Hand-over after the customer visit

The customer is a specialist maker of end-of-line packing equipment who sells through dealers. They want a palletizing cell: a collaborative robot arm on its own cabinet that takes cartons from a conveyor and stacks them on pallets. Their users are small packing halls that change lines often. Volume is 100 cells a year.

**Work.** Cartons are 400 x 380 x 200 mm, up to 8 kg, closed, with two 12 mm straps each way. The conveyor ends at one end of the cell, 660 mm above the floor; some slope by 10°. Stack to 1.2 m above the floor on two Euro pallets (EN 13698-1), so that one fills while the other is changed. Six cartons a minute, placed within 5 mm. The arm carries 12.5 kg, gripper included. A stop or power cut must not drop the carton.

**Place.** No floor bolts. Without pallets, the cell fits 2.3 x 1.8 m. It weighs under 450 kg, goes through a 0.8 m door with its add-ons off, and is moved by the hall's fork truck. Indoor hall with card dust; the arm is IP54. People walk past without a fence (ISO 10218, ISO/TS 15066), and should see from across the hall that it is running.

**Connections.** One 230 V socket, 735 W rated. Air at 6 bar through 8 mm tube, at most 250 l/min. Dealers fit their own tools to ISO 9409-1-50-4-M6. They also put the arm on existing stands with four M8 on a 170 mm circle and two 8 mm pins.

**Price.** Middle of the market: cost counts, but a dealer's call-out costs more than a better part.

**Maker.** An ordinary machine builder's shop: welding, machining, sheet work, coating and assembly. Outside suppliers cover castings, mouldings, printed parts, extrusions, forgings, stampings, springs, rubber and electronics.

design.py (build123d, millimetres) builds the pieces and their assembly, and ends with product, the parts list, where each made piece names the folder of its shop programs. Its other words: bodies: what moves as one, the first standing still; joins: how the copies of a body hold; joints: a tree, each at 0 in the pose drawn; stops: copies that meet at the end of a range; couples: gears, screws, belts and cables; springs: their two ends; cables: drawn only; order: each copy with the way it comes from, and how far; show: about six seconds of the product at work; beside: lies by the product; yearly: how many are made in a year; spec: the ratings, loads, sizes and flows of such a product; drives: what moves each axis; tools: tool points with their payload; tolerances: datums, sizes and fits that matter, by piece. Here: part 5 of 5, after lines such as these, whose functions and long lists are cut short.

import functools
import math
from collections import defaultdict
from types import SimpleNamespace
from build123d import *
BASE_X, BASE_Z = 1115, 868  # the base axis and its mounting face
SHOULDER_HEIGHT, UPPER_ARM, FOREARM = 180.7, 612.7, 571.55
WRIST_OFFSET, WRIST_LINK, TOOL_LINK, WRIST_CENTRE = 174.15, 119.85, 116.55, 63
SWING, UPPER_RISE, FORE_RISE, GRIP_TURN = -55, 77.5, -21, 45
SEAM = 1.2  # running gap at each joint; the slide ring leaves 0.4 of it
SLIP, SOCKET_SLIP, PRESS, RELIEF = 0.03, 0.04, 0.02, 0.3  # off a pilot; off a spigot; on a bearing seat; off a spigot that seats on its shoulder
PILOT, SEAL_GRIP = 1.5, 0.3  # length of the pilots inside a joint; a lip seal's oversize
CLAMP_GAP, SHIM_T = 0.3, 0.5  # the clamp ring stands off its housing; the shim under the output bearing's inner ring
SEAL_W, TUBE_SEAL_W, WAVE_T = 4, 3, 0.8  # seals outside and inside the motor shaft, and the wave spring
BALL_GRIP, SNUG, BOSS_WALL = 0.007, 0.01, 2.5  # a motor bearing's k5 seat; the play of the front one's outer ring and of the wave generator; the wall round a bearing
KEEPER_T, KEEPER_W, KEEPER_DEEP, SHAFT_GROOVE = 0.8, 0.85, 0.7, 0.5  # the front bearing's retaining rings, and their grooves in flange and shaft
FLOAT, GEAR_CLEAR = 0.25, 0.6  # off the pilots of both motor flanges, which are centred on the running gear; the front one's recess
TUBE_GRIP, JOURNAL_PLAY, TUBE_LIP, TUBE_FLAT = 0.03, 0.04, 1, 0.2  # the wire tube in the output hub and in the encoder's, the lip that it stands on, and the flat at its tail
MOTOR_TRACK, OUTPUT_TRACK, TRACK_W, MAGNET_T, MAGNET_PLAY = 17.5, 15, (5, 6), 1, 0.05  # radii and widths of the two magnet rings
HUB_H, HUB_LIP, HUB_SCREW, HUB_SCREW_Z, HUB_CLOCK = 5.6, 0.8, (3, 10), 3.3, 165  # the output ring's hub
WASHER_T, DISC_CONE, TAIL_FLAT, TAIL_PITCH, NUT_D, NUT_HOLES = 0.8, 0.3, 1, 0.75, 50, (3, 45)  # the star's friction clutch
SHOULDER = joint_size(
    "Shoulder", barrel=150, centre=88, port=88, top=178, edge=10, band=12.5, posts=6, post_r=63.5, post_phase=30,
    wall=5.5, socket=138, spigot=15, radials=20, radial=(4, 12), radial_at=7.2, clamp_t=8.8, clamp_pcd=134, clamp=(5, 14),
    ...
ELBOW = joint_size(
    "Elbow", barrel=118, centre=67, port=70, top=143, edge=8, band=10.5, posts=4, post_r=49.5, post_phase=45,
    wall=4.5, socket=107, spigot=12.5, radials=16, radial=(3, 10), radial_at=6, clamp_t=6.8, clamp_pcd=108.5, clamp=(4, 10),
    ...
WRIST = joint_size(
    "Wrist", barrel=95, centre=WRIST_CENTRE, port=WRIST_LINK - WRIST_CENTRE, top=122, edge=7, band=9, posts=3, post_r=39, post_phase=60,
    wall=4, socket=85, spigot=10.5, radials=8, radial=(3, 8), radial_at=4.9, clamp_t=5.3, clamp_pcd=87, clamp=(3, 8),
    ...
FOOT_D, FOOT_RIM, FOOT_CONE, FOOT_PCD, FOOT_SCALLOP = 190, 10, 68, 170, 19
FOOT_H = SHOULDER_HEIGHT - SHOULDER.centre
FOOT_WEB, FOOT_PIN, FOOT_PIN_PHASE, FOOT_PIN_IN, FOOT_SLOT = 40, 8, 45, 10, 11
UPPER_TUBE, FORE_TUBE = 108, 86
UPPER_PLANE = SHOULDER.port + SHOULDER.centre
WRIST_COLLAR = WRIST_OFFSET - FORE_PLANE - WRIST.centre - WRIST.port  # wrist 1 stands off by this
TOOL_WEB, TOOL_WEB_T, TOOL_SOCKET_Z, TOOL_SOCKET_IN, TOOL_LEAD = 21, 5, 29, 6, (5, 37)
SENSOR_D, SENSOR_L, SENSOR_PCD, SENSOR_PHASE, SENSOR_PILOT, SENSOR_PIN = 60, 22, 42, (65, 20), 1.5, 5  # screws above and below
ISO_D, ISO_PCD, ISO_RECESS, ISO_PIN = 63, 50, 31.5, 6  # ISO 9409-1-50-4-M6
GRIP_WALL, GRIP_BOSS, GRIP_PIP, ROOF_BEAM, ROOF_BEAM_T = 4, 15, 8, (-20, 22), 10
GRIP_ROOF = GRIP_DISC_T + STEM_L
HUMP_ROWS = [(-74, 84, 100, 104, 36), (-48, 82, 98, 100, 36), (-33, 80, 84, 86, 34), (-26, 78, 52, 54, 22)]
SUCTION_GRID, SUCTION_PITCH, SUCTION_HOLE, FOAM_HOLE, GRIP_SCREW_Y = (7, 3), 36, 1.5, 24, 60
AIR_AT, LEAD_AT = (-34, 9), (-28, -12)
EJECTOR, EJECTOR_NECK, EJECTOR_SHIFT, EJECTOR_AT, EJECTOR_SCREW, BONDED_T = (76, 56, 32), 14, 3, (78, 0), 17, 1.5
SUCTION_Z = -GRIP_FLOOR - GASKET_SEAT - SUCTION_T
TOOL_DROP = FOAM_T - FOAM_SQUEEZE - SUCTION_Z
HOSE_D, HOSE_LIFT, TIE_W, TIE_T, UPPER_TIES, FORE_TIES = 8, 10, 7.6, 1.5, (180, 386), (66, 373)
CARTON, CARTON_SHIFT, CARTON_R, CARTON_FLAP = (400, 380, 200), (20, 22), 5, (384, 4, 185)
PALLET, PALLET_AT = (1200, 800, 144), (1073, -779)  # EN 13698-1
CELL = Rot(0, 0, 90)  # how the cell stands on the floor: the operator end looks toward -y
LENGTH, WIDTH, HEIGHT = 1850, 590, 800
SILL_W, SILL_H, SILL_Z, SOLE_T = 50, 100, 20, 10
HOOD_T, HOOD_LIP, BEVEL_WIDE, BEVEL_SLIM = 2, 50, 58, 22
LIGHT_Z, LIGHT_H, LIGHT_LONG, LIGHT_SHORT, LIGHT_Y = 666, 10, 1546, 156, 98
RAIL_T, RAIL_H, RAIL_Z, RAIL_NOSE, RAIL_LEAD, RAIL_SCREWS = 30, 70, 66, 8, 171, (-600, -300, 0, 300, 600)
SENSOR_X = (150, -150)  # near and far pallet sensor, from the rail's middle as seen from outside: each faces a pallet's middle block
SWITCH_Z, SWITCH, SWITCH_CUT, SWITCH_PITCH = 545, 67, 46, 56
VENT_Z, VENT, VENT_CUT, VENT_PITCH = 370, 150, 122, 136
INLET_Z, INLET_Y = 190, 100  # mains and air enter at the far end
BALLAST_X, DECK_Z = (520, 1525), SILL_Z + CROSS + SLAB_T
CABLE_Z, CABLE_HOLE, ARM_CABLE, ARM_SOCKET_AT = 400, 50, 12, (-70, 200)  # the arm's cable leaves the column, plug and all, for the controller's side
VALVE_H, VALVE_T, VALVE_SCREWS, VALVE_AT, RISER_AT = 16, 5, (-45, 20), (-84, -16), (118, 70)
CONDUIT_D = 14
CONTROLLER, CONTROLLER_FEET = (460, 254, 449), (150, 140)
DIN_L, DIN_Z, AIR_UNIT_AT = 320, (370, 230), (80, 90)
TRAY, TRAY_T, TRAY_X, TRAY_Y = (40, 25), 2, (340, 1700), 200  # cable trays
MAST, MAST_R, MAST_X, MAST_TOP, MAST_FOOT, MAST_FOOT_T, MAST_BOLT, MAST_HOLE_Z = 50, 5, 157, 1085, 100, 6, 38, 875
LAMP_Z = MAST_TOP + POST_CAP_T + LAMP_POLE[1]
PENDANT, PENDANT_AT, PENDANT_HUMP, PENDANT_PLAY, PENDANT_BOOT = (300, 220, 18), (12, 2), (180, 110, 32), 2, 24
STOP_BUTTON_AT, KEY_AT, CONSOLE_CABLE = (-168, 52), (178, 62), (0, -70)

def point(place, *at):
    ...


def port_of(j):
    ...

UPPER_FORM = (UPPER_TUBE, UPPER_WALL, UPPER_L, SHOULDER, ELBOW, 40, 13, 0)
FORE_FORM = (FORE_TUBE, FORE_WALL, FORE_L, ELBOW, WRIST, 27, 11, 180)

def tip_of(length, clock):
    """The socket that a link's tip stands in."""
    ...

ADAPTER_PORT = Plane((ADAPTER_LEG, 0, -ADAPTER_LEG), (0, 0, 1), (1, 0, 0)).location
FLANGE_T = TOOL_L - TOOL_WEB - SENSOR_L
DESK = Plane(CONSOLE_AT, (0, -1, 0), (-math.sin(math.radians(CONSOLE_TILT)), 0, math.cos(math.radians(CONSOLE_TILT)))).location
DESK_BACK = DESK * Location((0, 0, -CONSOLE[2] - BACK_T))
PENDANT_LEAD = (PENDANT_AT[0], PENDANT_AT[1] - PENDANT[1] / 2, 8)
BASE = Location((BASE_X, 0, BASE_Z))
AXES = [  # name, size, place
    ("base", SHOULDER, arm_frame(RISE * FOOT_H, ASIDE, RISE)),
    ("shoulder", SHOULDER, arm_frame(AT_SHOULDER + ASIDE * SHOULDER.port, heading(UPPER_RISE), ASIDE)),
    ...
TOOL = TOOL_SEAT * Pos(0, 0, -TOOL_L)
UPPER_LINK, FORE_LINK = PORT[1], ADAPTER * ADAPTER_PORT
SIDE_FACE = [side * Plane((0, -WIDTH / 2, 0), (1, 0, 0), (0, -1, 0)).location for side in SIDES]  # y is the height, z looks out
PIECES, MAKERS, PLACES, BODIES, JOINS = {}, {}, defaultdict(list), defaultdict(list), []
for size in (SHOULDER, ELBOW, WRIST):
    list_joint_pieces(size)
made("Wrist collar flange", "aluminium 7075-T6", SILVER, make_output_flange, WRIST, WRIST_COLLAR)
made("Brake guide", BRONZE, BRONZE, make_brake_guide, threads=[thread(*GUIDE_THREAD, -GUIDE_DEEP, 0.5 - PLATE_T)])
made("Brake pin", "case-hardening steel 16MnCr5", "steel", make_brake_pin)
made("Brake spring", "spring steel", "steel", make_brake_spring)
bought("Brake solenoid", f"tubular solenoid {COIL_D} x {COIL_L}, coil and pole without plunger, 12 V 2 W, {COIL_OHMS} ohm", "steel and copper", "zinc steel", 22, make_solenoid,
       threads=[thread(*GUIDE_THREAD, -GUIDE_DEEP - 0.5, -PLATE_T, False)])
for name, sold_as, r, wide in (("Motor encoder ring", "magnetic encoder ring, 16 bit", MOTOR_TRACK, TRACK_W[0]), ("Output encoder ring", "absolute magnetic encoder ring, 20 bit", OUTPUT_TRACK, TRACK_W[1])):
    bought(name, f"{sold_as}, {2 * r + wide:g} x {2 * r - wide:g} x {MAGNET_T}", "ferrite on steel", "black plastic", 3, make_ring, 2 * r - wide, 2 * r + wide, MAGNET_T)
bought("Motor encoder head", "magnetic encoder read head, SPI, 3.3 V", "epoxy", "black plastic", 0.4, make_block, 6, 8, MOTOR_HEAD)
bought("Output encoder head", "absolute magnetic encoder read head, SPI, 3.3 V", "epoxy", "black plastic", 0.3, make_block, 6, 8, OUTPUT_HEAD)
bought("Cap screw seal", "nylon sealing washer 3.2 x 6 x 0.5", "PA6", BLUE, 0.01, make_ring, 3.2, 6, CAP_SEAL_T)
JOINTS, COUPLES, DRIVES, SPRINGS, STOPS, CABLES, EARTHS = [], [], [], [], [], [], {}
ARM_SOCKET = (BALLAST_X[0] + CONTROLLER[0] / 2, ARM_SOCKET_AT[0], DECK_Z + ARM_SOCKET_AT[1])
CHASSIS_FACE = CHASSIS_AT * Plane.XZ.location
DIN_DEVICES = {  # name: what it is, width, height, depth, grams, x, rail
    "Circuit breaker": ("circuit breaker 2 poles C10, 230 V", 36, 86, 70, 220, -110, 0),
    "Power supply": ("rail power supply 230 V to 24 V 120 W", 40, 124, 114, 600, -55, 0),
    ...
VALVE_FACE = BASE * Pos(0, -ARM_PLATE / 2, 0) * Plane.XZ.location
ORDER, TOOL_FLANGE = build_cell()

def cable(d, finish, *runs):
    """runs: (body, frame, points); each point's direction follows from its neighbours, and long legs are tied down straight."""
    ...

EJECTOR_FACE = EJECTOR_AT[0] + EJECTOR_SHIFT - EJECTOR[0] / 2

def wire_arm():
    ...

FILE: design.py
def wire_cabinet():
    here, low, box = Location(), DECK_Z + 30, BALLAST_X[0]
    side, half = box - CONTROLLER[0] / 2, CONTROLLER[0] / 2
    run = lambda d, finish, *points: cable(d, finish, ("cabinet", here, points))
    device = lambda name, end=1: point(CHASSIS_FACE, DIN_DEVICES[name][5], DIN_Z[DIN_DEVICES[name][6]] + end * DIN_DEVICES[name][2] / 2, 30)
    terminal = lambda x, end=-1: point(CHASSIS_FACE, x, DIN_Z[1] + end * 28, 24)
    above = lambda p, z: (p[0], p[1], p[2] + z)
    tray = lambda y, start, end: [(start, y, DECK_Z + 13), (end, y, DECK_Z + 13)]  # tied down in a tray
    near, green = TRAY_X[0] + 10, "#8fbf2a plastic"
    x, y, z = ARM_SOCKET
    run(ARM_CABLE, "black rubber", (x, y, z), (x + 50, y, z), (x + 130, y + 20, z + 40), (BASE_X - 120, 0, CABLE_Z), (BASE_X - 55, 0, CABLE_Z), (BASE_X, 0, CABLE_Z + 70), (BASE_X, 0, 700), (BASE_X, 0, BASE_Z + FOOT_WEB + 5))
    mains, pe = (DIN_DEVICES[name][5] for name in ("Mains terminals", "Mains earth terminal"))
    fork = above(terminal(mains + 7), -45)  # the sheath ends here; the earth core is the longest, and the last to pull out
    run(8, "black rubber", (LENGTH + 45, INLET_Y, INLET_Z), (LENGTH - 40, INLET_Y, INLET_Z), (1765, 60, 205), (1725, 12, 222), above(terminal(mains + 40), -76), above(terminal(mains + 14), -64), fork)
    for x, finish in ((mains - 3, "#6b3d22 plastic"), (mains + 3, "blue plastic"), (pe, green)):
        run(3, finish, fork, above(terminal(x), -18), terminal(x))
    run(3.5, green, terminal(pe, 1), above(terminal(pe, 1), 12), point(CHASSIS_FACE, pe - 4, DIN_Z[1] + 56, 36), point(CHASSIS_FACE, 102, DIN_Z[1] + 56, 36), above(terminal(97, 1), 12), terminal(97, 1))  # on to the strip
    run(7, "black rubber", terminal(mains, 1), above(terminal(mains, 1), 25), (1660, 16, 412), (1715, 16, 405), (1745, 110, 300), (1745, 185, 165), *tray(205, 1680, near), (270, 190, 170), (150, 120, 400), (110, 12, SWITCH_Z - 10), (60, 10, SWITCH_Z))
    breaker = device("Circuit breaker")
    run(7, "black rubber", (60, -10, SWITCH_Z), (110, -14, SWITCH_Z - 10), (150, -120, 400), (270, -200, 170), *tray(-213, near, 1290), (1350, -190, 180), (1365, -70, 500), (1385, -25, 580), above(breaker, 40), breaker)
    for name, x, d, finish in (("Circuit breaker", -90, 4, "#6b3d22 plastic"), ("Power supply", -55, 4, "#6b3d22 plastic"), ("Safety relay", 0, 4, "#e0b81e plastic"), ("Network switch", 50, 4, "blue plastic"), ("Light driver", 90, 5, "grey plastic")):
        run(d, finish, device(name, -1), above(device(name, -1), -20), above(terminal(x, 1), 20), terminal(x, 1))
    for k, (d, x, y) in enumerate(((7, -90, -205.5), (6, -75, -198.5))):  # the controller's mains, and its safety and signal lines
        run(d, "grey plastic", terminal(x), above(terminal(x), -40), (1360, -150 + 12 * k, 205), (1310, y + 2, 150), *tray(y, 1250, 910), (865, y + 2, 140), (830, -165 + 15 * k, 175), (box + half + 60, -80 + 20 * k, 190), (box + half, -70 + 20 * k, 190))
    run(4, "grey plastic", terminal(-60), above(terminal(-60), -50), (1345, -125, 190), (1295, -191, 146), *tray(-193, 1240, near), (270, -170, 170), (130, -60, VENT_Z - 60), (58, -10, VENT_Z - 10))
    for k, face in enumerate(SIDE_FACE):
        sign = 1 - 2 * k
        tip = point(face, sign * (LIGHT_LONG / 2 - 20), LIGHT_Z, -HOOD_T - 8)
        run(5, "grey plastic", device("Light driver"), above(device("Light driver"), 90), (tip[0], tip[1] * 0.7, LIGHT_Z + 10), tip)
        run(5, "grey plastic", point(face, -sign * (LIGHT_LONG / 2 - 20), LIGHT_Z, -HOOD_T - 8), (150, -sign * 230, LIGHT_Z + 8), (60, -sign * 170, LIGHT_Z + 4), (HOOD_T + 8, -sign * 160, LIGHT_Z))
        inside = point(face, SENSOR_X[k], RAIL_Z, -SILL_W - 1)
        run(3, "black rubber", point(face, SENSOR_X[k], RAIL_Z, -22), point(face, SENSOR_X[k], RAIL_Z, -SILL_W + 6), (inside[0], inside[1] + sign * 1.5, RAIL_Z + 1), (inside[0], -sign * 242.5, RAIL_Z + 14), (inside[0], -sign * 242.5, DECK_Z + 6),
            (inside[0] + 15, -sign * 226, low + 6), (inside[0] + 45, -sign * 197, low + 2), *tray(-sign * 185.5, inside[0] + 90, 1215), (1265, -sign * 187, low + 8), (1305, -sign * 165, low + 25), (1320, -40, 200), above(terminal(-40 + 10 * k), -50), terminal(-40 + 10 * k))
    ways = {"operator panel": [(60, -135, 380), (270, -180, 170), *tray(-189, near, 1230), (1285, -189, 140), (1340, -140, 178)],
            "pedestal": [(1215, -70, 360), (1330, -70, 290)],
            "far panel": [(1285, 250, 210), (1290, 150, 170), (1315, 20, 220), (1360, -45, 250)],  # both side panels' wires hang slack, for lifting them off
            "near panel": [(1485, -250, 200), (1520, -180, 160), (1545, -110, 200)],
            "frame": [(1565, -100, 150)], "rear panel": [(1810, -25, 215), (1740, -50, 245)], "hood": [(1735, -40, 750), (1750, -40, 400), (1700, -35, 280)]}
    lug = lambda name: [point(EARTHS[name], *p) for p in ((17, 0, 3), (38, 0, 5))]
    for k, (name, via) in enumerate(ways.items()):
        entry = terminal(14 * k - 6)
        run(3.5, green, *lug(name), *via, (entry[0], -30, 262), above(entry, -18), entry)
    run(3.5, green, *lug("console"), point(DESK_BACK, -8, CONSOLE_CABLE[1], 16), point(DESK_BACK, *CONSOLE_CABLE, 6))  # goes on in the conduit
    run(4, "grey plastic", (HOOD_T + 8, 60, LIGHT_Z), (80, 50, 690), (150, 38, 715), (MAST_X + 15, 18, 740), (MAST_X + 9, 3, 770), (MAST_X + 9, 3, HEIGHT),
        (MAST_X + 14, 3, 850), (MAST_X + 14, 3, 900), (MAST_X, 0, 1000), (MAST_X, 0, MAST_TOP), (MAST_X, 0, LAMP_Z))  # from a light bar up to the running lamp
    hole, rise = (MAST_X - MAST / 2, 0, MAST_HOLE_Z), lambda y: [(MAST_X - 4, y, MAST_HOLE_Z - 30), (MAST_X, y, HEIGHT), (MAST_X, y, HEIGHT - 70)]
    run(7, "black rubber", point(DESK, *PENDANT_LEAD), point(DESK, PENDANT_AT[0], -150, 8), (-126, 0, 936), (-102, 0, 886), (-20, 4, 888), (70, 7, 900), (hole[0] - 20, 7, MAST_HOLE_Z - 2), (hole[0] + 2, 7, MAST_HOLE_Z - 2), *rise(8), (200, 20, 560), (side - 50, 20, 320), (side, 20, 300))
    cable(CONDUIT_D, "black rubber", ("cabinet", DESK_BACK, [(*CONSOLE_CABLE, 8), (*CONSOLE_CABLE, -28)]), ("cabinet", here, [(88, -4, 925), (hole[0] - 16, -4, MAST_HOLE_Z + 9), (hole[0] + 4, -4, MAST_HOLE_Z), *rise(-5), (200, -20, 560), (side - 50, -20, 320), (side, -20, 300)]))
    for x, y in (STOP_BUTTON_AT, KEY_AT):
        cable(4, "grey plastic", ("cabinet", DESK_BACK, [(CONSOLE_CABLE[0] + x / 60, CONSOLE_CABLE[1], 6), (x / 12, CONSOLE_CABLE[1] + 6, 22), (0.4 * x, -20, 14), (0.85 * x, y - 14, 8), (x, y, 21)]))

    air, unit = "#4f9fd6 plastic", lambda x: point(CHASSIS_FACE, AIR_UNIT_AT[0] + x, AIR_UNIT_AT[1], 25)
    riser = (BASE_X + RISER_AT[0], RISER_AT[1])
    run(HOSE_D, air, (LENGTH + 45, -INLET_Y, INLET_Z), (LENGTH - 40, -INLET_Y, INLET_Z), (1750, -10, INLET_Z), unit(80), unit(42))
    run(HOSE_D, air, unit(-42), unit(-80), (1460, -90, 190), (1300, -140, 400), (*riser, 700), (*riser, HEIGHT - 25))  # goes on in the conduit
    front = lambda x, out=17: point(VALVE_FACE, x, VALVE_AT[1], out)
    run(CONDUIT_D, "black rubber", (*riser, HEIGHT - 30), (*riser, HEIGHT + 5), (riser[0], riser[1] - 45, BASE_Z + VALVE_AT[1] - 2), front(RISER_AT[0], -30), front(RISER_AT[0] - 14, 4), front(RISER_AT[0] - 48), front(VALVE_AT[0] + 40))
    run(HOSE_D, air, front(VALVE_AT[0] + 45), front(VALVE_AT[0] + 17, 14))
    arm, eye = BASE * Rot(0, 0, SWING) * Pos(0, -UPPER_PLANE, 0), lambda d, ties: [(0, -d / 2 - HOSE_LIFT, z + dz) for z in ties for dz in (-18, 0, 18)]
    cable(HOSE_D, air,
          ("cabinet", VALVE_FACE, [(VALVE_AT[0] - 17, VALVE_AT[1] + 5, 12), (-130, 6, 16)]),
          ("cabinet", arm, [(-90, 0, -8), (-128, 0, -6)]),
          ("turret", arm, [(-165, 0, 120), (-240, 0, 225), (-268, 0, 275), (-215, 0, 298), (-132, 0, 326)]),
          ("upper arm", arm, [(-42, 0, 392)]),
          ("upper arm", UPPER_LINK, eye(UPPER_TUBE, UPPER_TIES)),
          ("upper arm", arm, [(39, 0, 776), (91, 15, 866)]),
          ("forearm", arm, [(150, 60, 915), (200, 110, 865), (238, 134, 802)]),
          ("forearm", FORE_LINK, eye(FORE_TUBE, FORE_TIES)),
          ("forearm", arm, [(655, 130, 655)]),
          ("second wrist", arm, [(790, 90, 632), (900, 40, 640), (930, -20, 622), (860, -75, 555)]),
          ("tool", TOOL, [(-72, -2, 52), (AIR_AT[0] - 14, AIR_AT[1], -4), (*AIR_AT, -GRIP_ROOF + 16), (*AIR_AT, -GRIP_ROOF - 20), (-14, 16, -86), (14, 18, -80), (EJECTOR_FACE, 14, -66)]))


wire_arm()
wire_cabinet()


# ---------------------------------------------------------------- the show
def reach_to(x, y, z, turn, tilt=0):
    """Joint values that put the foam's middle at x, y, z, pointing down, with the gripper's length turn degrees from +x."""
    out = math.sqrt((x - BASE_X) ** 2 + y**2 - WRIST_OFFSET**2)
    swing = math.degrees(math.atan2(y, x - BASE_X) + math.atan2(WRIST_OFFSET, out))
    far, high = out - WRIST_LINK, z + TOOL_DROP + TOOL_LINK - BASE_Z - SHOULDER_HEIGHT
    fold = math.acos((far**2 + high**2 - UPPER_ARM**2 - FOREARM**2) / (2 * UPPER_ARM * FOREARM))
    upper = math.degrees(math.atan2(high, far) + math.atan2(FOREARM * math.sin(fold), UPPER_ARM + FOREARM * math.cos(fold)))
    fore = upper - math.degrees(fold)
    angles = [swing - SWING, upper - UPPER_RISE, fore - upper - FORE_RISE + UPPER_RISE, fore - FORE_RISE, tilt, turn - GRIP_TURN - swing + SWING]
    return {name: round(angle, 2) for (name, _, _), angle in zip(AXES, angles)}


LAID = PALLET[2] + CARTON[2] + 3
SHOW = [{"move": reach_to(2200, 100, 1050, 90, 12), "seconds": 1.3},
        {"move": reach_to(2230, 100, 860, 90), "seconds": 0.8},
        {"light": True, "seconds": 0.2},
        {"move": reach_to(2200, 100, 1050, 90), "seconds": 0.8},
        {"move": reach_to(1400, -950, 1050, 0), "seconds": 1.3},
        {"move": reach_to(1400, -950, LAID, 0), "seconds": 1.4},
        {"move": {name: 0 for name, _, _ in AXES}, "seconds": 1.5}]


def tapped(piece):
    """The threads of a piece's drawn holes."""
    holes = getattr(MAKERS[piece](), "holes", [])
    return [{"male": False, "d": h.tap, "pitch": h.pitch, "from": list(h.at), "to": [a + h.depth * b for a, b in zip(h.at, h.along)]} for h in holes if h.tap]


def seat(d, z, size, frame=Location(), **more):
    return {"at": point(frame, 0, d / 2, z), "size": size, "ra": 1.6, **more}


def level(d, z, place=0.05, frame=Location()):
    return {"at": point(frame, 0, d / 2, z), "place": place}


def drawing(face, register, *features):
    return {"general": "ISO 2768-mK", "datums": [face["at"], register["at"]], "features": [register, *features]}


def socket_fit(j, frame=Location(), **more):
    return seat(j.socket, 1 - j.spigot, "H7", frame, **more)


def socket_floor(j, frame=Location()):
    return level(j.socket - 2.5, -j.spigot, 0.03, frame)


def socket_rim(j, frame=Location()):
    return level(j.band_seat - 1.5, 0, 0.03, frame)


def spigot_fit(j, frame=Location(), **more):
    return seat(j.socket - SOCKET_SLIP, -1, "h7", frame, **more)


def flange_fits(j, collar=0):
    """It seats in the next socket with its end, or with its collar, and so sets the running gap. The output seal runs on its neck."""
    stop = [level(j.port_d - 2, -collar), level(j.port_d - 2, 0)] if collar else [level(j.socket - 2.5, -j.spigot)]
    return drawing(level(j.roller_d + 3, j.z_roller - SHIM_T), seat(j.roller_d + PRESS, j.z_roller + 5, "js7"), spigot_fit(j, Pos(0, 0, -collar), position=0.03),
                   seat(j.neck, SEAM + 2, "h9", position=0.05, ra=0.4), level(j.roller_d - 6, j.z_hub - PILOT), *stop)

def joint_fits(j):
    """The seats that keep gear, motor, output bearing and the next link in line, and the depths that set running gap, clutch and encoders."""
    n, port, nut_t = j.name, port_of(j), j.z_end - j.z_nut
    return {
        f"{n} housing": drawing(level((j.roller_od + j.roller_shoulder) / 2, j.z_hub), seat(j.roller_od, j.z_hub - 5, "H7"), seat(j.spline_od, j.z_front, "H7", position=0.04),
                                seat(j.stator + 0.05, j.z_stack + 5, "H8", position=0.08), socket_fit(j, port), socket_floor(j, port), socket_rim(j, port),
                                level(j.roller_od + 3, j.face), level(j.spline_od - 2, j.z_shelf), level(j.sleeve_pcd, j.z_rear)),
        f"{n} clamp ring": drawing(level(j.roller_od - 4, j.z_roller), seat(j.roller_od + SLIP, j.z_roller + 0.5, "H7"), seat(j.roller_mid, SEAM + 2, "H8", position=0.05),
                                   level(j.roller_od + 3, j.face - CLAMP_GAP), level(j.roller_mid + 3, SEAM)),
        f"{n} output flange": flange_fits(j),
        f"{n} hub": drawing(level(j.roller_d - 6, j.z_hub - PILOT), seat(j.roller_d - SLIP, j.z_hub - 0.5, "h7"), seat(j.boss_bore - SLIP, j.z_cup + 1, "h7", position=0.03), seat(j.tube, j.z_cup, "H7", position=0.03),
                            level(j.roller_d + 3, j.z_hub), level(j.boss - 1, j.z_cup), level(j.tube - 1, j.z_tube)),
        f"{n} cup nut": drawing(level(j.boss + 1, 0), seat(j.boss_bore, j.nut_t / 2, "H9")),
        f"{n} wire tube": drawing(level(j.tube_bore + 1, j.z_tube), seat(j.tube + TUBE_GRIP, j.z_cup, "js5"), seat(j.tube - JOURNAL_PLAY, j.z_end - 5, "js5", position=0.02, ra=0.4), level(j.tube_bore + 0.8, j.z_tail)),
        f"{n} motor shaft": drawing(level(j.front_d + 1, j.z_keeper), seat(j.front_seat, j.z_ball + 2, "js5", ra=0.4), seat(j.rear_seat, j.z_rear_ball + 2, "js5", position=0.01, ra=0.4),
                                    seat(j.rotor_bore - SLIP, j.z_stack + 5, "h6", position=0.02, ra=0.8), seat(j.tube_seal, j.z_nose + 1.5, "H8", position=0.05),
                                    level(j.front_d - SHAFT_GROOVE, j.z_ball - KEEPER_W), level(j.rear_d + 1, j.z_rear_ball), level(j.rear_d - 1, j.z_clutch, 0.03), level(j.tail - 0.5, j.z_nut, 0.03)),
        f"{n} front flange": drawing(level(j.spline_od - 2.4, j.z_shelf), seat(j.front_od + SNUG, j.z_ball + 2, "JS6"), seat(j.front_d + 7, j.z_front + GEAR_CLEAR + 2, "H8", position=0.05),
                                     level(j.spline_od - 2.4, j.z_front), level(j.front_od - 1, j.z_ball), level(j.front_od + KEEPER_DEEP, j.z_keeper + KEEPER_W)),
        f"{n} rear flange": drawing(level(j.sleeve_pcd, j.z_rear), seat(j.rear_od + PRESS, j.z_rear_ball + 2, "H7"), seat(j.stator + 0.05 - FLOAT, j.z_rear - 0.5, "h8", position=0.05),
                                    level(j.rear_od - 2, j.z_rear_ball + j.ball_w + WAVE_T), level(j.sleeve_pcd, j.z_plate)),
        f"{n} clutch nut": drawing(level(NUT_D - 12, 0), seat(2 * MOTOR_TRACK - TRACK_W[0] - MAGNET_PLAY, nut_t - 0.6, "h8"), level(2 * MOTOR_TRACK, nut_t - MAGNET_T)),
        f"Encoder hub {j.tube}": drawing(level(j.tube - 1, HUB_H - HUB_LIP), seat(j.tube, 1.5, "H7"), seat(2 * OUTPUT_TRACK - TRACK_W[1] - MAGNET_PLAY, 0.6, "h8", position=0.03), level(2 * OUTPUT_TRACK, MAGNET_T))}


def link_fits(_, wall, length, root, tip, *cones):
    return drawing(level(root.socket + 4, 0), spigot_fit(root), spigot_fit(tip, tip_of(length, 0), position=0.1))


FOOT_TOP = Pos(0, 0, FOOT_H)
FITS = {name: fits for j in (SHOULDER, ELBOW, WRIST) for name, fits in joint_fits(j).items()} | {
    "Wrist collar flange": flange_fits(WRIST, WRIST_COLLAR), "Upper arm tube": link_fits(*UPPER_FORM), "Forearm tube": link_fits(*FORE_FORM),
    "Foot": drawing(level(FOOT_D - 34, 0), socket_fit(SHOULDER, FOOT_TOP), socket_floor(SHOULDER, FOOT_TOP), socket_rim(SHOULDER, FOOT_TOP)),
    "Elbow adapter": drawing(socket_floor(ELBOW), socket_fit(ELBOW), socket_rim(ELBOW), socket_fit(ELBOW, ADAPTER_PORT)),
    "Tool housing": drawing(socket_floor(WRIST), socket_fit(WRIST), socket_rim(WRIST), seat(SENSOR_D, -TOOL_WEB - 0.5, "H7", position=0.03)),
    "Tool flange": drawing(level(ISO_D - 4, 0), seat(ISO_RECESS, 3, "H7"), seat(ISO_D, 3, "h8"), seat(SENSOR_D, FLANGE_T + 0.5, "H7", position=0.03)),
    "Gripper adapter": drawing(level(ISO_D - 4, 0), seat(ISO_RECESS - SLIP, 2, "h7"))}


def copies(piece):
    shape = MAKERS[piece]()
    if "bought" in PIECES[piece] and tapped(piece):
        PIECES[piece]["threads"] = PIECES[piece].get("threads", []) + tapped(piece)
    return [Compound.cast(shape.wrapped.Moved(place.wrapped)) for place in PLACES[piece]]


if __name__ == "__main__":
    assembly = Compound(children=[
        *copies("Near sill"),  # Near sill
        *copies("Far sill"),  # Far sill
        *copies("Fork pocket"),  # Fork pocket
        *copies("Cross tube"),  # Cross tube
        *copies("Deck"),  # Deck
        *copies("Ballast plate"),  # Ballast plate
        *copies("Corner post"),  # Corner post
        *copies("Weld nut M8"),  # Weld nut M8
        *copies("Post sole"),  # Post sole
        *copies("Weld nut M16"),  # Weld nut M16
        *copies("Operator sill"),  # Operator sill
        *copies("Panel stop"),  # Panel stop
        *copies("Operator stop"),  # Operator stop
        *copies("Side top rail"),  # Side top rail
        *copies("End top rail"),  # End top rail
        *copies("Rear sill"),  # Rear sill
        *copies("Beam pad"),  # Beam pad
        *copies("Floor sheet"),  # Floor sheet
        *copies("Panel pin"),  # Panel pin
        *copies("Earth stud"),  # Earth stud
        *copies("Earth terminal"),  # Earth terminal
        *copies("Earth nut"),  # Earth nut
        *copies("Rivet nut"),  # Rivet nut
        *copies("Cable bushing 10x3"),  # Cable bushing 10x3
        *copies("Panel buffer"),  # Panel buffer
        *copies("Lock nut M16"),  # Lock nut M16
        *copies("Levelling foot"),  # Levelling foot
        *copies("Pedestal shoe"),  # Pedestal shoe
        *copies("Pedestal column"),  # Pedestal column
        *copies("Gusset"),  # Gusset
        *copies("Pedestal head"),  # Pedestal head
        *copies("Hexagon bolt M12x35, thread lock"),  # Hexagon bolt M12x35, thread lock
        *copies("Cable bushing 50x6"),  # Cable bushing 50x6
        *copies("Controller"),  # Controller
        *copies("Arm socket"),  # Arm socket
        *copies("Cap screw M6x20, thread lock"),  # Cap screw M6x20, thread lock
        *copies("Electrical plate"),  # Electrical plate
        *copies("Clinch nut M4"),  # Clinch nut M4
        *copies("Mounting rail"),  # Mounting rail
        *copies("Button screw M4x6, thread lock"),  # Button screw M4x6, thread lock
        *copies("Circuit breaker"),  # Circuit breaker
        *copies("Power supply"),  # Power supply
        *copies("Safety relay"),  # Safety relay
        *copies("Network switch"),  # Network switch
        *copies("Light driver"),  # Light driver
        *copies("Terminal strip"),  # Terminal strip
        *copies("Mains terminals"),  # Mains terminals
        *copies("Mains earth terminal"),  # Mains earth terminal
        *copies("Air service unit"),  # Air service unit
        *copies("Button screw M4x8, thread lock"),  # Button screw M4x8, thread lock
        *copies("Cable tray"),  # Cable tray
        *copies("Button screw M6x12, nylon patch"),  # Button screw M6x12, nylon patch
        *copies("Operator panel"),  # Operator panel
        *copies("Panel stud"),  # Panel stud
        *copies("Isolator"),  # Isolator
        *copies("Isolator knob"),  # Isolator knob
        *copies("Cap screw M4x10, nylon patch"),  # Cap screw M4x10, nylon patch
        *copies("Filter fan"),  # Filter fan
        *copies("Wide washer M5"),  # Wide washer M5
        *copies("Nylon-insert nut M5"),  # Nylon-insert nut M5
        *copies("Hood"),  # Hood
        *copies("Hood rib"),  # Hood rib
        *copies("Hood front"),  # Hood front
        *copies("Hood back"),  # Hood back
        *copies("Clinch nut"),  # Clinch nut
        *copies("Long light bar"),  # Long light bar
        *copies("Long diffuser"),  # Long diffuser
        *copies("Short light bar"),  # Short light bar
        *copies("Short diffuser"),  # Short diffuser
        *copies("Cable bushing 18x2"),  # Cable bushing 18x2
        *copies("Cable bushing 30x8"),  # Cable bushing 30x8
        *copies("Cap screw M6x10, thread lock"),  # Cap screw M6x10, thread lock
        *copies("Left guard"),  # Left guard
        *copies("Right guard"),  # Right guard
        *copies("Button screw M8x16, thread lock"),  # Button screw M8x16, thread lock
        *copies("Stop beam"),  # Stop beam
        *copies("Beam plug"),  # Beam plug
        *copies("Pallet stop"),  # Pallet stop
        *copies("Hexagon bolt M8x20, thread lock"),  # Hexagon bolt M8x20, thread lock
        *copies("Cap screw M10x16, thread lock"),  # Cap screw M10x16, thread lock
        *copies("Side panel"),  # Side panel
        *copies("Recessed handle"),  # Recessed handle
        *copies("Panel lock"),  # Panel lock
        *copies("Lock nut M22"),  # Lock nut M22
        *copies("Lock tongue"),  # Lock tongue
        *copies("Button screw M5x10, thread lock"),  # Button screw M5x10, thread lock
        *copies("Pallet sensor"),  # Pallet sensor
        *copies("Lock nut M12"),  # Lock nut M12
        *copies("Pallet rail"),  # Pallet rail
        *copies("Rail washer"),  # Rail washer
        *copies("Cap screw M6x30, thread lock"),  # Cap screw M6x30, thread lock
        *copies("Rear panel"),  # Rear panel
        *copies("Mains gland"),  # Mains gland
        *copies("Lock nut M20"),  # Lock nut M20
        *copies("Air inlet"),  # Air inlet
        *copies("Outlet filter"),  # Outlet filter
        *copies("Button screw M5x8, thread lock"),  # Button screw M5x8, thread lock
        *copies("Arm plate"),  # Arm plate
        *copies("Cap screw M12x30, thread lock"),  # Cap screw M12x30, thread lock
        *copies("Dowel pin 8x20"),  # Dowel pin 8x20
        *copies("Valve bracket"),  # Valve bracket
        *copies("Button screw M5x12, thread lock"),  # Button screw M5x12, thread lock
        *copies("Air valve"),  # Air valve
        *copies("Cap screw M4x20, thread lock"),  # Cap screw M4x20, thread lock
        *copies("Post foot"),  # Post foot
        *copies("Pendant post"),  # Pendant post
        *copies("Weld nut M6"),  # Weld nut M6
        *copies("Post cap"),  # Post cap
        *copies("Cable bushing 25x3"),  # Cable bushing 25x3
        *copies("Hexagon bolt M8x16, thread lock"),  # Hexagon bolt M8x16, thread lock
        *copies("Console"),  # Console
        *copies("Emergency stop body"),  # Emergency stop body
        *copies("Emergency stop button"),  # Emergency stop button
        *copies("Key switch"),  # Key switch
        *copies("Pendant guide"),  # Pendant guide
        *copies("Console spacer"),  # Console spacer
        *copies("Cap screw M4x10, thread lock"),  # Cap screw M4x10, thread lock
        *copies("Console back"),  # Console back
        *copies("Yoke cheek"),  # Yoke cheek
        *copies("Yoke web"),  # Yoke web
        *copies("Conduit gland"),  # Conduit gland
        *copies("Button screw M4x10, thread lock"),  # Button screw M4x10, thread lock
        *copies("Guide screw"),  # Guide screw
        *copies("Clamp knob"),  # Clamp knob
        *copies("Lamp pole"),  # Lamp pole
        *copies("Running lamp"),  # Running lamp
        *copies("Pendant"),  # Pendant
        *copies("Pendant screen"),  # Pendant screen
        *copies("Pendant stop collar"),  # Pendant stop collar
        *copies("Pendant stop button"),  # Pendant stop button
        *copies("Pendant power button"),  # Pendant power button
        *copies("Pendant boot"),  # Pendant boot
        *copies("Spare key"),  # Spare key
        *copies("Key ring"),  # Key ring
        *copies("Shoulder housing"),  # Shoulder housing
        *copies("Shoulder stator"),  # Shoulder stator
        *copies("Shoulder windings"),  # Shoulder windings
        *copies("Shoulder motor shaft"),  # Shoulder motor shaft
        *copies("Shoulder rotor"),  # Shoulder rotor
        *copies("Shaft seal 16"),  # Shaft seal 16
        *copies("Shoulder front flange"),  # Shoulder front flange
        *copies("Motor bearing 40x52 inner ring"),  # Motor bearing 40x52 inner ring
        *copies("Motor bearing 40x52 outer ring"),  # Motor bearing 40x52 outer ring
        *copies("Retaining ring 52"),  # Retaining ring 52
        *copies("Shaft ring 40"),  # Shaft ring 40
        *copies("Shaft seal 40"),  # Shaft seal 40
        *copies("Shoulder wave generator"),  # Shoulder wave generator
        *copies("Shoulder circular spline"),  # Shoulder circular spline
        *copies("Shoulder flexspline"),  # Shoulder flexspline
        *copies("Shoulder cup nut"),  # Shoulder cup nut
        *copies("Button screw M3x8, thread lock"),  # Button screw M3x8, thread lock
        *copies("Cap screw M5x30, thread lock"),  # Cap screw M5x30, thread lock
        *copies("Motor bearing 30x42 inner ring"),  # Motor bearing 30x42 inner ring
        *copies("Motor bearing 30x42 outer ring"),  # Motor bearing 30x42 outer ring
        *copies("Shoulder wave spring"),  # Shoulder wave spring
        *copies("Shoulder rear flange"),  # Shoulder rear flange
        *copies("Brake guide"),  # Brake guide
        *copies("Brake pin"),  # Brake pin
        *copies("Brake spring"),  # Brake spring
        *copies("Brake solenoid"),  # Brake solenoid
        *copies("Button screw M3x10, thread lock"),  # Button screw M3x10, thread lock
        *copies("Shoulder friction washer"),  # Shoulder friction washer
        *copies("Shoulder brake star"),  # Shoulder brake star
        *copies("Shoulder disc spring"),  # Shoulder disc spring
        *copies("Shoulder clutch nut"),  # Shoulder clutch nut
        *copies("Motor encoder ring"),  # Motor encoder ring
        *copies("Shoulder hub"),  # Shoulder hub
        *copies("Shoulder wire tube"),  # Shoulder wire tube
        *copies("Shoulder output bearing inner ring"),  # Shoulder output bearing inner ring
        *copies("Shoulder output bearing outer ring"),  # Shoulder output bearing outer ring
        *copies("Shoulder clamp ring"),  # Shoulder clamp ring
        *copies("Cap screw M5x14, thread lock"),  # Cap screw M5x14, thread lock
        *copies("Shoulder output seal"),  # Shoulder output seal
        *copies("Shoulder output flange"),  # Shoulder output flange
        *copies("Dowel pin 3x6"),  # Dowel pin 3x6
        *copies("Shoulder slide ring"),  # Shoulder slide ring
        *copies("Shoulder shim"),  # Shoulder shim
        *copies("Cap screw M8x35, thread lock"),  # Cap screw M8x35, thread lock
        *copies("Standoff M3x12"),  # Standoff M3x12
        *copies("Shoulder drive board"),  # Shoulder drive board
        *copies("Motor encoder head"),  # Motor encoder head
        *copies("Output encoder head"),  # Output encoder head
        *copies("Encoder hub 16"),  # Encoder hub 16
        *copies("Output encoder ring"),  # Output encoder ring
        *copies("Set screw M3x10, thread lock"),  # Set screw M3x10, thread lock
        *copies("Standoff M3x18"),  # Standoff M3x18
        *copies("Shoulder cable bracket"),  # Shoulder cable bracket
        *copies("Shoulder cap gasket"),  # Shoulder cap gasket
        *copies("Elbow housing"),  # Elbow housing
        *copies("Elbow stator"),  # Elbow stator
        *copies("Elbow windings"),  # Elbow windings
        *copies("Elbow motor shaft"),  # Elbow motor shaft
        *copies("Elbow rotor"),  # Elbow rotor
        *copies("Shaft seal 12"),  # Shaft seal 12
        *copies("Elbow front flange"),  # Elbow front flange
        *copies("Retaining ring 42"),  # Retaining ring 42
        *copies("Shaft ring 30"),  # Shaft ring 30
        *copies("Shaft seal 30"),  # Shaft seal 30
        *copies("Elbow wave generator"),  # Elbow wave generator
        *copies("Cap screw M3x14, thread lock"),  # Cap screw M3x14, thread lock
        *copies("Elbow circular spline"),  # Elbow circular spline
        *copies("Elbow flexspline"),  # Elbow flexspline
        *copies("Elbow cup nut"),  # Elbow cup nut
        *copies("Motor bearing 25x37 inner ring"),  # Motor bearing 25x37 inner ring
        *copies("Motor bearing 25x37 outer ring"),  # Motor bearing 25x37 outer ring
        *copies("Elbow wave spring"),  # Elbow wave spring
        *copies("Elbow rear flange"),  # Elbow rear flange
        *copies("Elbow friction washer"),  # Elbow friction washer
        *copies("Elbow brake star"),  # Elbow brake star
        *copies("Elbow disc spring"),  # Elbow disc spring
        *copies("Elbow clutch nut"),  # Elbow clutch nut
        *copies("Elbow hub"),  # Elbow hub
        *copies("Elbow wire tube"),  # Elbow wire tube
        *copies("Elbow output bearing inner ring"),  # Elbow output bearing inner ring
        *copies("Elbow output bearing outer ring"),  # Elbow output bearing outer ring
        *copies("Elbow clamp ring"),  # Elbow clamp ring
        *copies("Elbow output seal"),  # Elbow output seal
        *copies("Elbow output flange"),  # Elbow output flange
        *copies("Elbow slide ring"),  # Elbow slide ring
        *copies("Elbow shim"),  # Elbow shim
        *copies("Cap screw M6x25, thread lock"),  # Cap screw M6x25, thread lock
        *copies("Elbow drive board"),  # Elbow drive board
        *copies("Encoder hub 12"),  # Encoder hub 12
        *copies("Standoff M3x10"),  # Standoff M3x10
        *copies("Elbow cable bracket"),  # Elbow cable bracket
        *copies("Elbow cap gasket"),  # Elbow cap gasket
        *copies("Wrist housing"),  # Wrist housing
        *copies("Wrist stator"),  # Wrist stator
        *copies("Wrist windings"),  # Wrist windings
        *copies("Wrist motor shaft"),  # Wrist motor shaft
        *copies("Wrist rotor"),  # Wrist rotor
        *copies("Wrist front flange"),  # Wrist front flange
        *copies("Motor bearing 30x37 inner ring"),  # Motor bearing 30x37 inner ring
        *copies("Motor bearing 30x37 outer ring"),  # Motor bearing 30x37 outer ring
        *copies("Retaining ring 37"),  # Retaining ring 37
        *copies("Wrist wave generator"),  # Wrist wave generator
        *copies("Cap screw M3x10, thread lock"),  # Cap screw M3x10, thread lock
        *copies("Wrist circular spline"),  # Wrist circular spline
        *copies("Wrist flexspline"),  # Wrist flexspline
        *copies("Wrist cup nut"),  # Wrist cup nut
        *copies("Cap screw M3x16, thread lock"),  # Cap screw M3x16, thread lock
        *copies("Motor bearing 20x27 inner ring"),  # Motor bearing 20x27 inner ring
        *copies("Motor bearing 20x27 outer ring"),  # Motor bearing 20x27 outer ring
        *copies("Wrist wave spring"),  # Wrist wave spring
        *copies("Wrist rear flange"),  # Wrist rear flange
        *copies("Wrist friction washer"),  # Wrist friction washer
        *copies("Wrist brake star"),  # Wrist brake star
        *copies("Wrist disc spring"),  # Wrist disc spring
        *copies("Wrist clutch nut"),  # Wrist clutch nut
        *copies("Wrist hub"),  # Wrist hub
        *copies("Wrist wire tube"),  # Wrist wire tube
        *copies("Wrist output bearing inner ring"),  # Wrist output bearing inner ring
        *copies("Wrist output bearing outer ring"),  # Wrist output bearing outer ring
        *copies("Wrist clamp ring"),  # Wrist clamp ring
        *copies("Cap screw M3x8, thread lock"),  # Cap screw M3x8, thread lock
        *copies("Wrist output seal"),  # Wrist output seal
        *copies("Wrist collar flange"),  # Wrist collar flange
        *copies("Wrist slide ring"),  # Wrist slide ring
        *copies("Wrist shim"),  # Wrist shim
        *copies("Cap screw M5x20, thread lock"),  # Cap screw M5x20, thread lock
        *copies("Wrist drive board"),  # Wrist drive board
        *copies("Wrist cable bracket"),  # Wrist cable bracket
        *copies("Wrist cap gasket"),  # Wrist cap gasket
        *copies("Wrist output flange"),  # Wrist output flange
        *copies("Foot"),  # Foot
        *copies("Arm cable gland"),  # Arm cable gland
        *copies("Cap screw M8x25, thread lock"),  # Cap screw M8x25, thread lock
        *copies("Upper arm tube"),  # Upper arm tube
        *copies("Countersunk screw M4x12, thread lock"),  # Countersunk screw M4x12, thread lock
        *copies("Shoulder band"),  # Shoulder band
        *copies("Countersunk screw M3x10, thread lock"),  # Countersunk screw M3x10, thread lock
        *copies("Elbow band"),  # Elbow band
        *copies("Elbow adapter"),  # Elbow adapter
        *copies("Forearm tube"),  # Forearm tube
        *copies("Countersunk screw M3x8, thread lock"),  # Countersunk screw M3x8, thread lock
        *copies("Wrist band"),  # Wrist band
        *copies("Tool housing"),  # Tool housing
        *copies("Dowel pin 5x10"),  # Dowel pin 5x10
        *copies("Force torque sensor"),  # Force torque sensor
        *copies("Tool flange"),  # Tool flange
        *copies("Cap screw M4x12, thread lock"),  # Cap screw M4x12, thread lock
        *copies("Tool socket"),  # Tool socket
        *copies("Tool board"),  # Tool board
        *copies("Button screw M3x6, thread lock"),  # Button screw M3x6, thread lock
        *copies("Shoulder cap"),  # Shoulder cap
        *copies("Cap screw seal"),  # Cap screw seal
        *copies("Cap screw M3x8, nylon patch"),  # Cap screw M3x8, nylon patch
        *copies("Elbow cap"),  # Elbow cap
        *copies("Wrist cap"),  # Wrist cap
        *copies("Hose tie 108"),  # Hose tie 108
        *copies("Hose tie 86"),  # Hose tie 86
        *copies("Dowel pin 6x14"),  # Dowel pin 6x14
        *copies("Gripper adapter"),  # Gripper adapter
        *copies("Gripper post"),  # Gripper post
        *copies("Gripper body"),  # Gripper body
        *copies("Insert"),  # Insert
        *copies("Gripper sleeve"),  # Gripper sleeve
        *copies("Vacuum ejector"),  # Vacuum ejector
        *copies("Sealing washer M4"),  # Sealing washer M4
        *copies("Button screw M4x16, nylon patch"),  # Button screw M4x16, nylon patch
        *copies("Bonded seal M16"),  # Bonded seal M16
        *copies("Silencer"),  # Silencer
        *copies("Suction filter"),  # Suction filter
        *copies("Air fitting"),  # Air fitting
        *copies("Lock nut M16x1"),  # Lock nut M16x1
        *copies("Bonded seal M10"),  # Bonded seal M10
        *copies("Lead gland"),  # Lead gland
        *copies("Lock nut M10"),  # Lock nut M10
        *copies("Bonded seal M5"),  # Bonded seal M5
        *copies("Cap screw M5x25, thread lock"),  # Cap screw M5x25, thread lock
        *copies("Chamber gasket"),  # Chamber gasket
        *copies("Suction plate"),  # Suction plate
        *copies("Foam pad"),  # Foam pad
        *copies("Carton"),  # Carton
        *copies("Carton cross strap"),  # Carton cross strap
        *copies("Carton strap"),  # Carton strap
        *copies("Pallet"),  # Pallet
    ])

product = {
    "name": "Palletizing cell with a six-axis collaborative robot arm",
    "yearly": 100,
    "pieces": PIECES,
    "bodies": {body: BODIES[body] for body in sorted(BODIES, key=lambda body: body != "cabinet")},
    "joins": JOINS,
    "joints": sorted(JOINTS, key=lambda joint: joint["name"].endswith(("rotor", "brake"))),
    "stops": STOPS,
    "couples": COUPLES,
    "springs": SPRINGS,
    "drives": DRIVES,
    "tools": [{"on": TOOL_FLANGE, "at": point(CELL * TOOL, 0, 0, 0), "payload_kg": 12.5}],
    # 230 V, 10 A: mains gland, mains terminals; on two cores to the isolator and back to the circuit breaker; terminal strip; from there the controller and the power supply.
    # 48 V, 12 A and 24 A for 5 s, from the controller, which fuses it and plans the moves within that power: arm socket, arm cable, then the red and black cores from board to board,
    # 2.5 mm2 up to the elbow, 1.5 mm2 in the wrist and 0.5 mm2 to the tool board. Their ends pass the wire tubes: ring lugs for the 50 A screw posts of the larger boards, bare in the wrists' terminals.
    # The white lead is the RS-485 bus.
    # Each board's three half bridges feed its motor: base and shoulder 20 A (23 at peak) on 2.5 mm2, elbow 14 A (16) on 1.5 mm2, wrists 3 A (6) on 0.75 mm2.
    # Its brake switch feeds the solenoid (blue lead); the three encoder heads are soldered to it.
    # The tool board makes 24 V, 1 A. It reads the force sensor, and through the tool socket and the black lead it switches the ejector's two valves and reads its vacuum sensor.
    # 24 V, 5 A, from the power supply: safety relay, network switch, filter fan, pallet sensors, and the light bars and running lamp through the light driver.
    # A signal from the controller switches that driver on only while the arm works.
    # Both stop buttons and the key switch reach the controller's two-channel safety input. It halts the arm under power, then cuts the 48 V: the brake pins rise.
    # Earth, green and yellow: the incoming core ends on the mains earth terminal, which is never switched, and a link goes on to the strip.
    # From there frame, pedestal, hood, four panels and console each have a wire and a stud. The electrical plate is earthed through the rail, the controller and the arm through their cables.
    # Air, 6 bar: inlet, service unit, hand valve, blue tube, ejector. Its supply valve is open without power, so a stop doesn't drop the carton.
    "cables": CABLES,
    "order": ORDER,
    "show": SHOW,
    "beside": ["Pallet-1"],
    "tolerances": FITS,
    "spec": {"grams": 400000,  # an estimate: a 33.3 kg arm on a ballasted steel cabinet
             "volts": 230, "watts": 735,  # the controller's 615 and the 24 V supply's 120
             "mates": [[TOOL_FLANGE, f"PCD {ISO_PCD}"], ["Foot-1", f"PCD {FOOT_PCD}"]],
             "flows": [{"of": "air", "bar": 0.4, "bore": SUCTION_HOLE, "in": point(CELL * TOOL, 0, 0, SUCTION_Z - 5),  # below the air outside
                        "out": point(CELL * TOOL, *EJECTOR_AT, HUMP_ROWS[-1][0] - GRIP_WALL - EJECTOR_NECK - EJECTOR[2] + 3)}]},
}
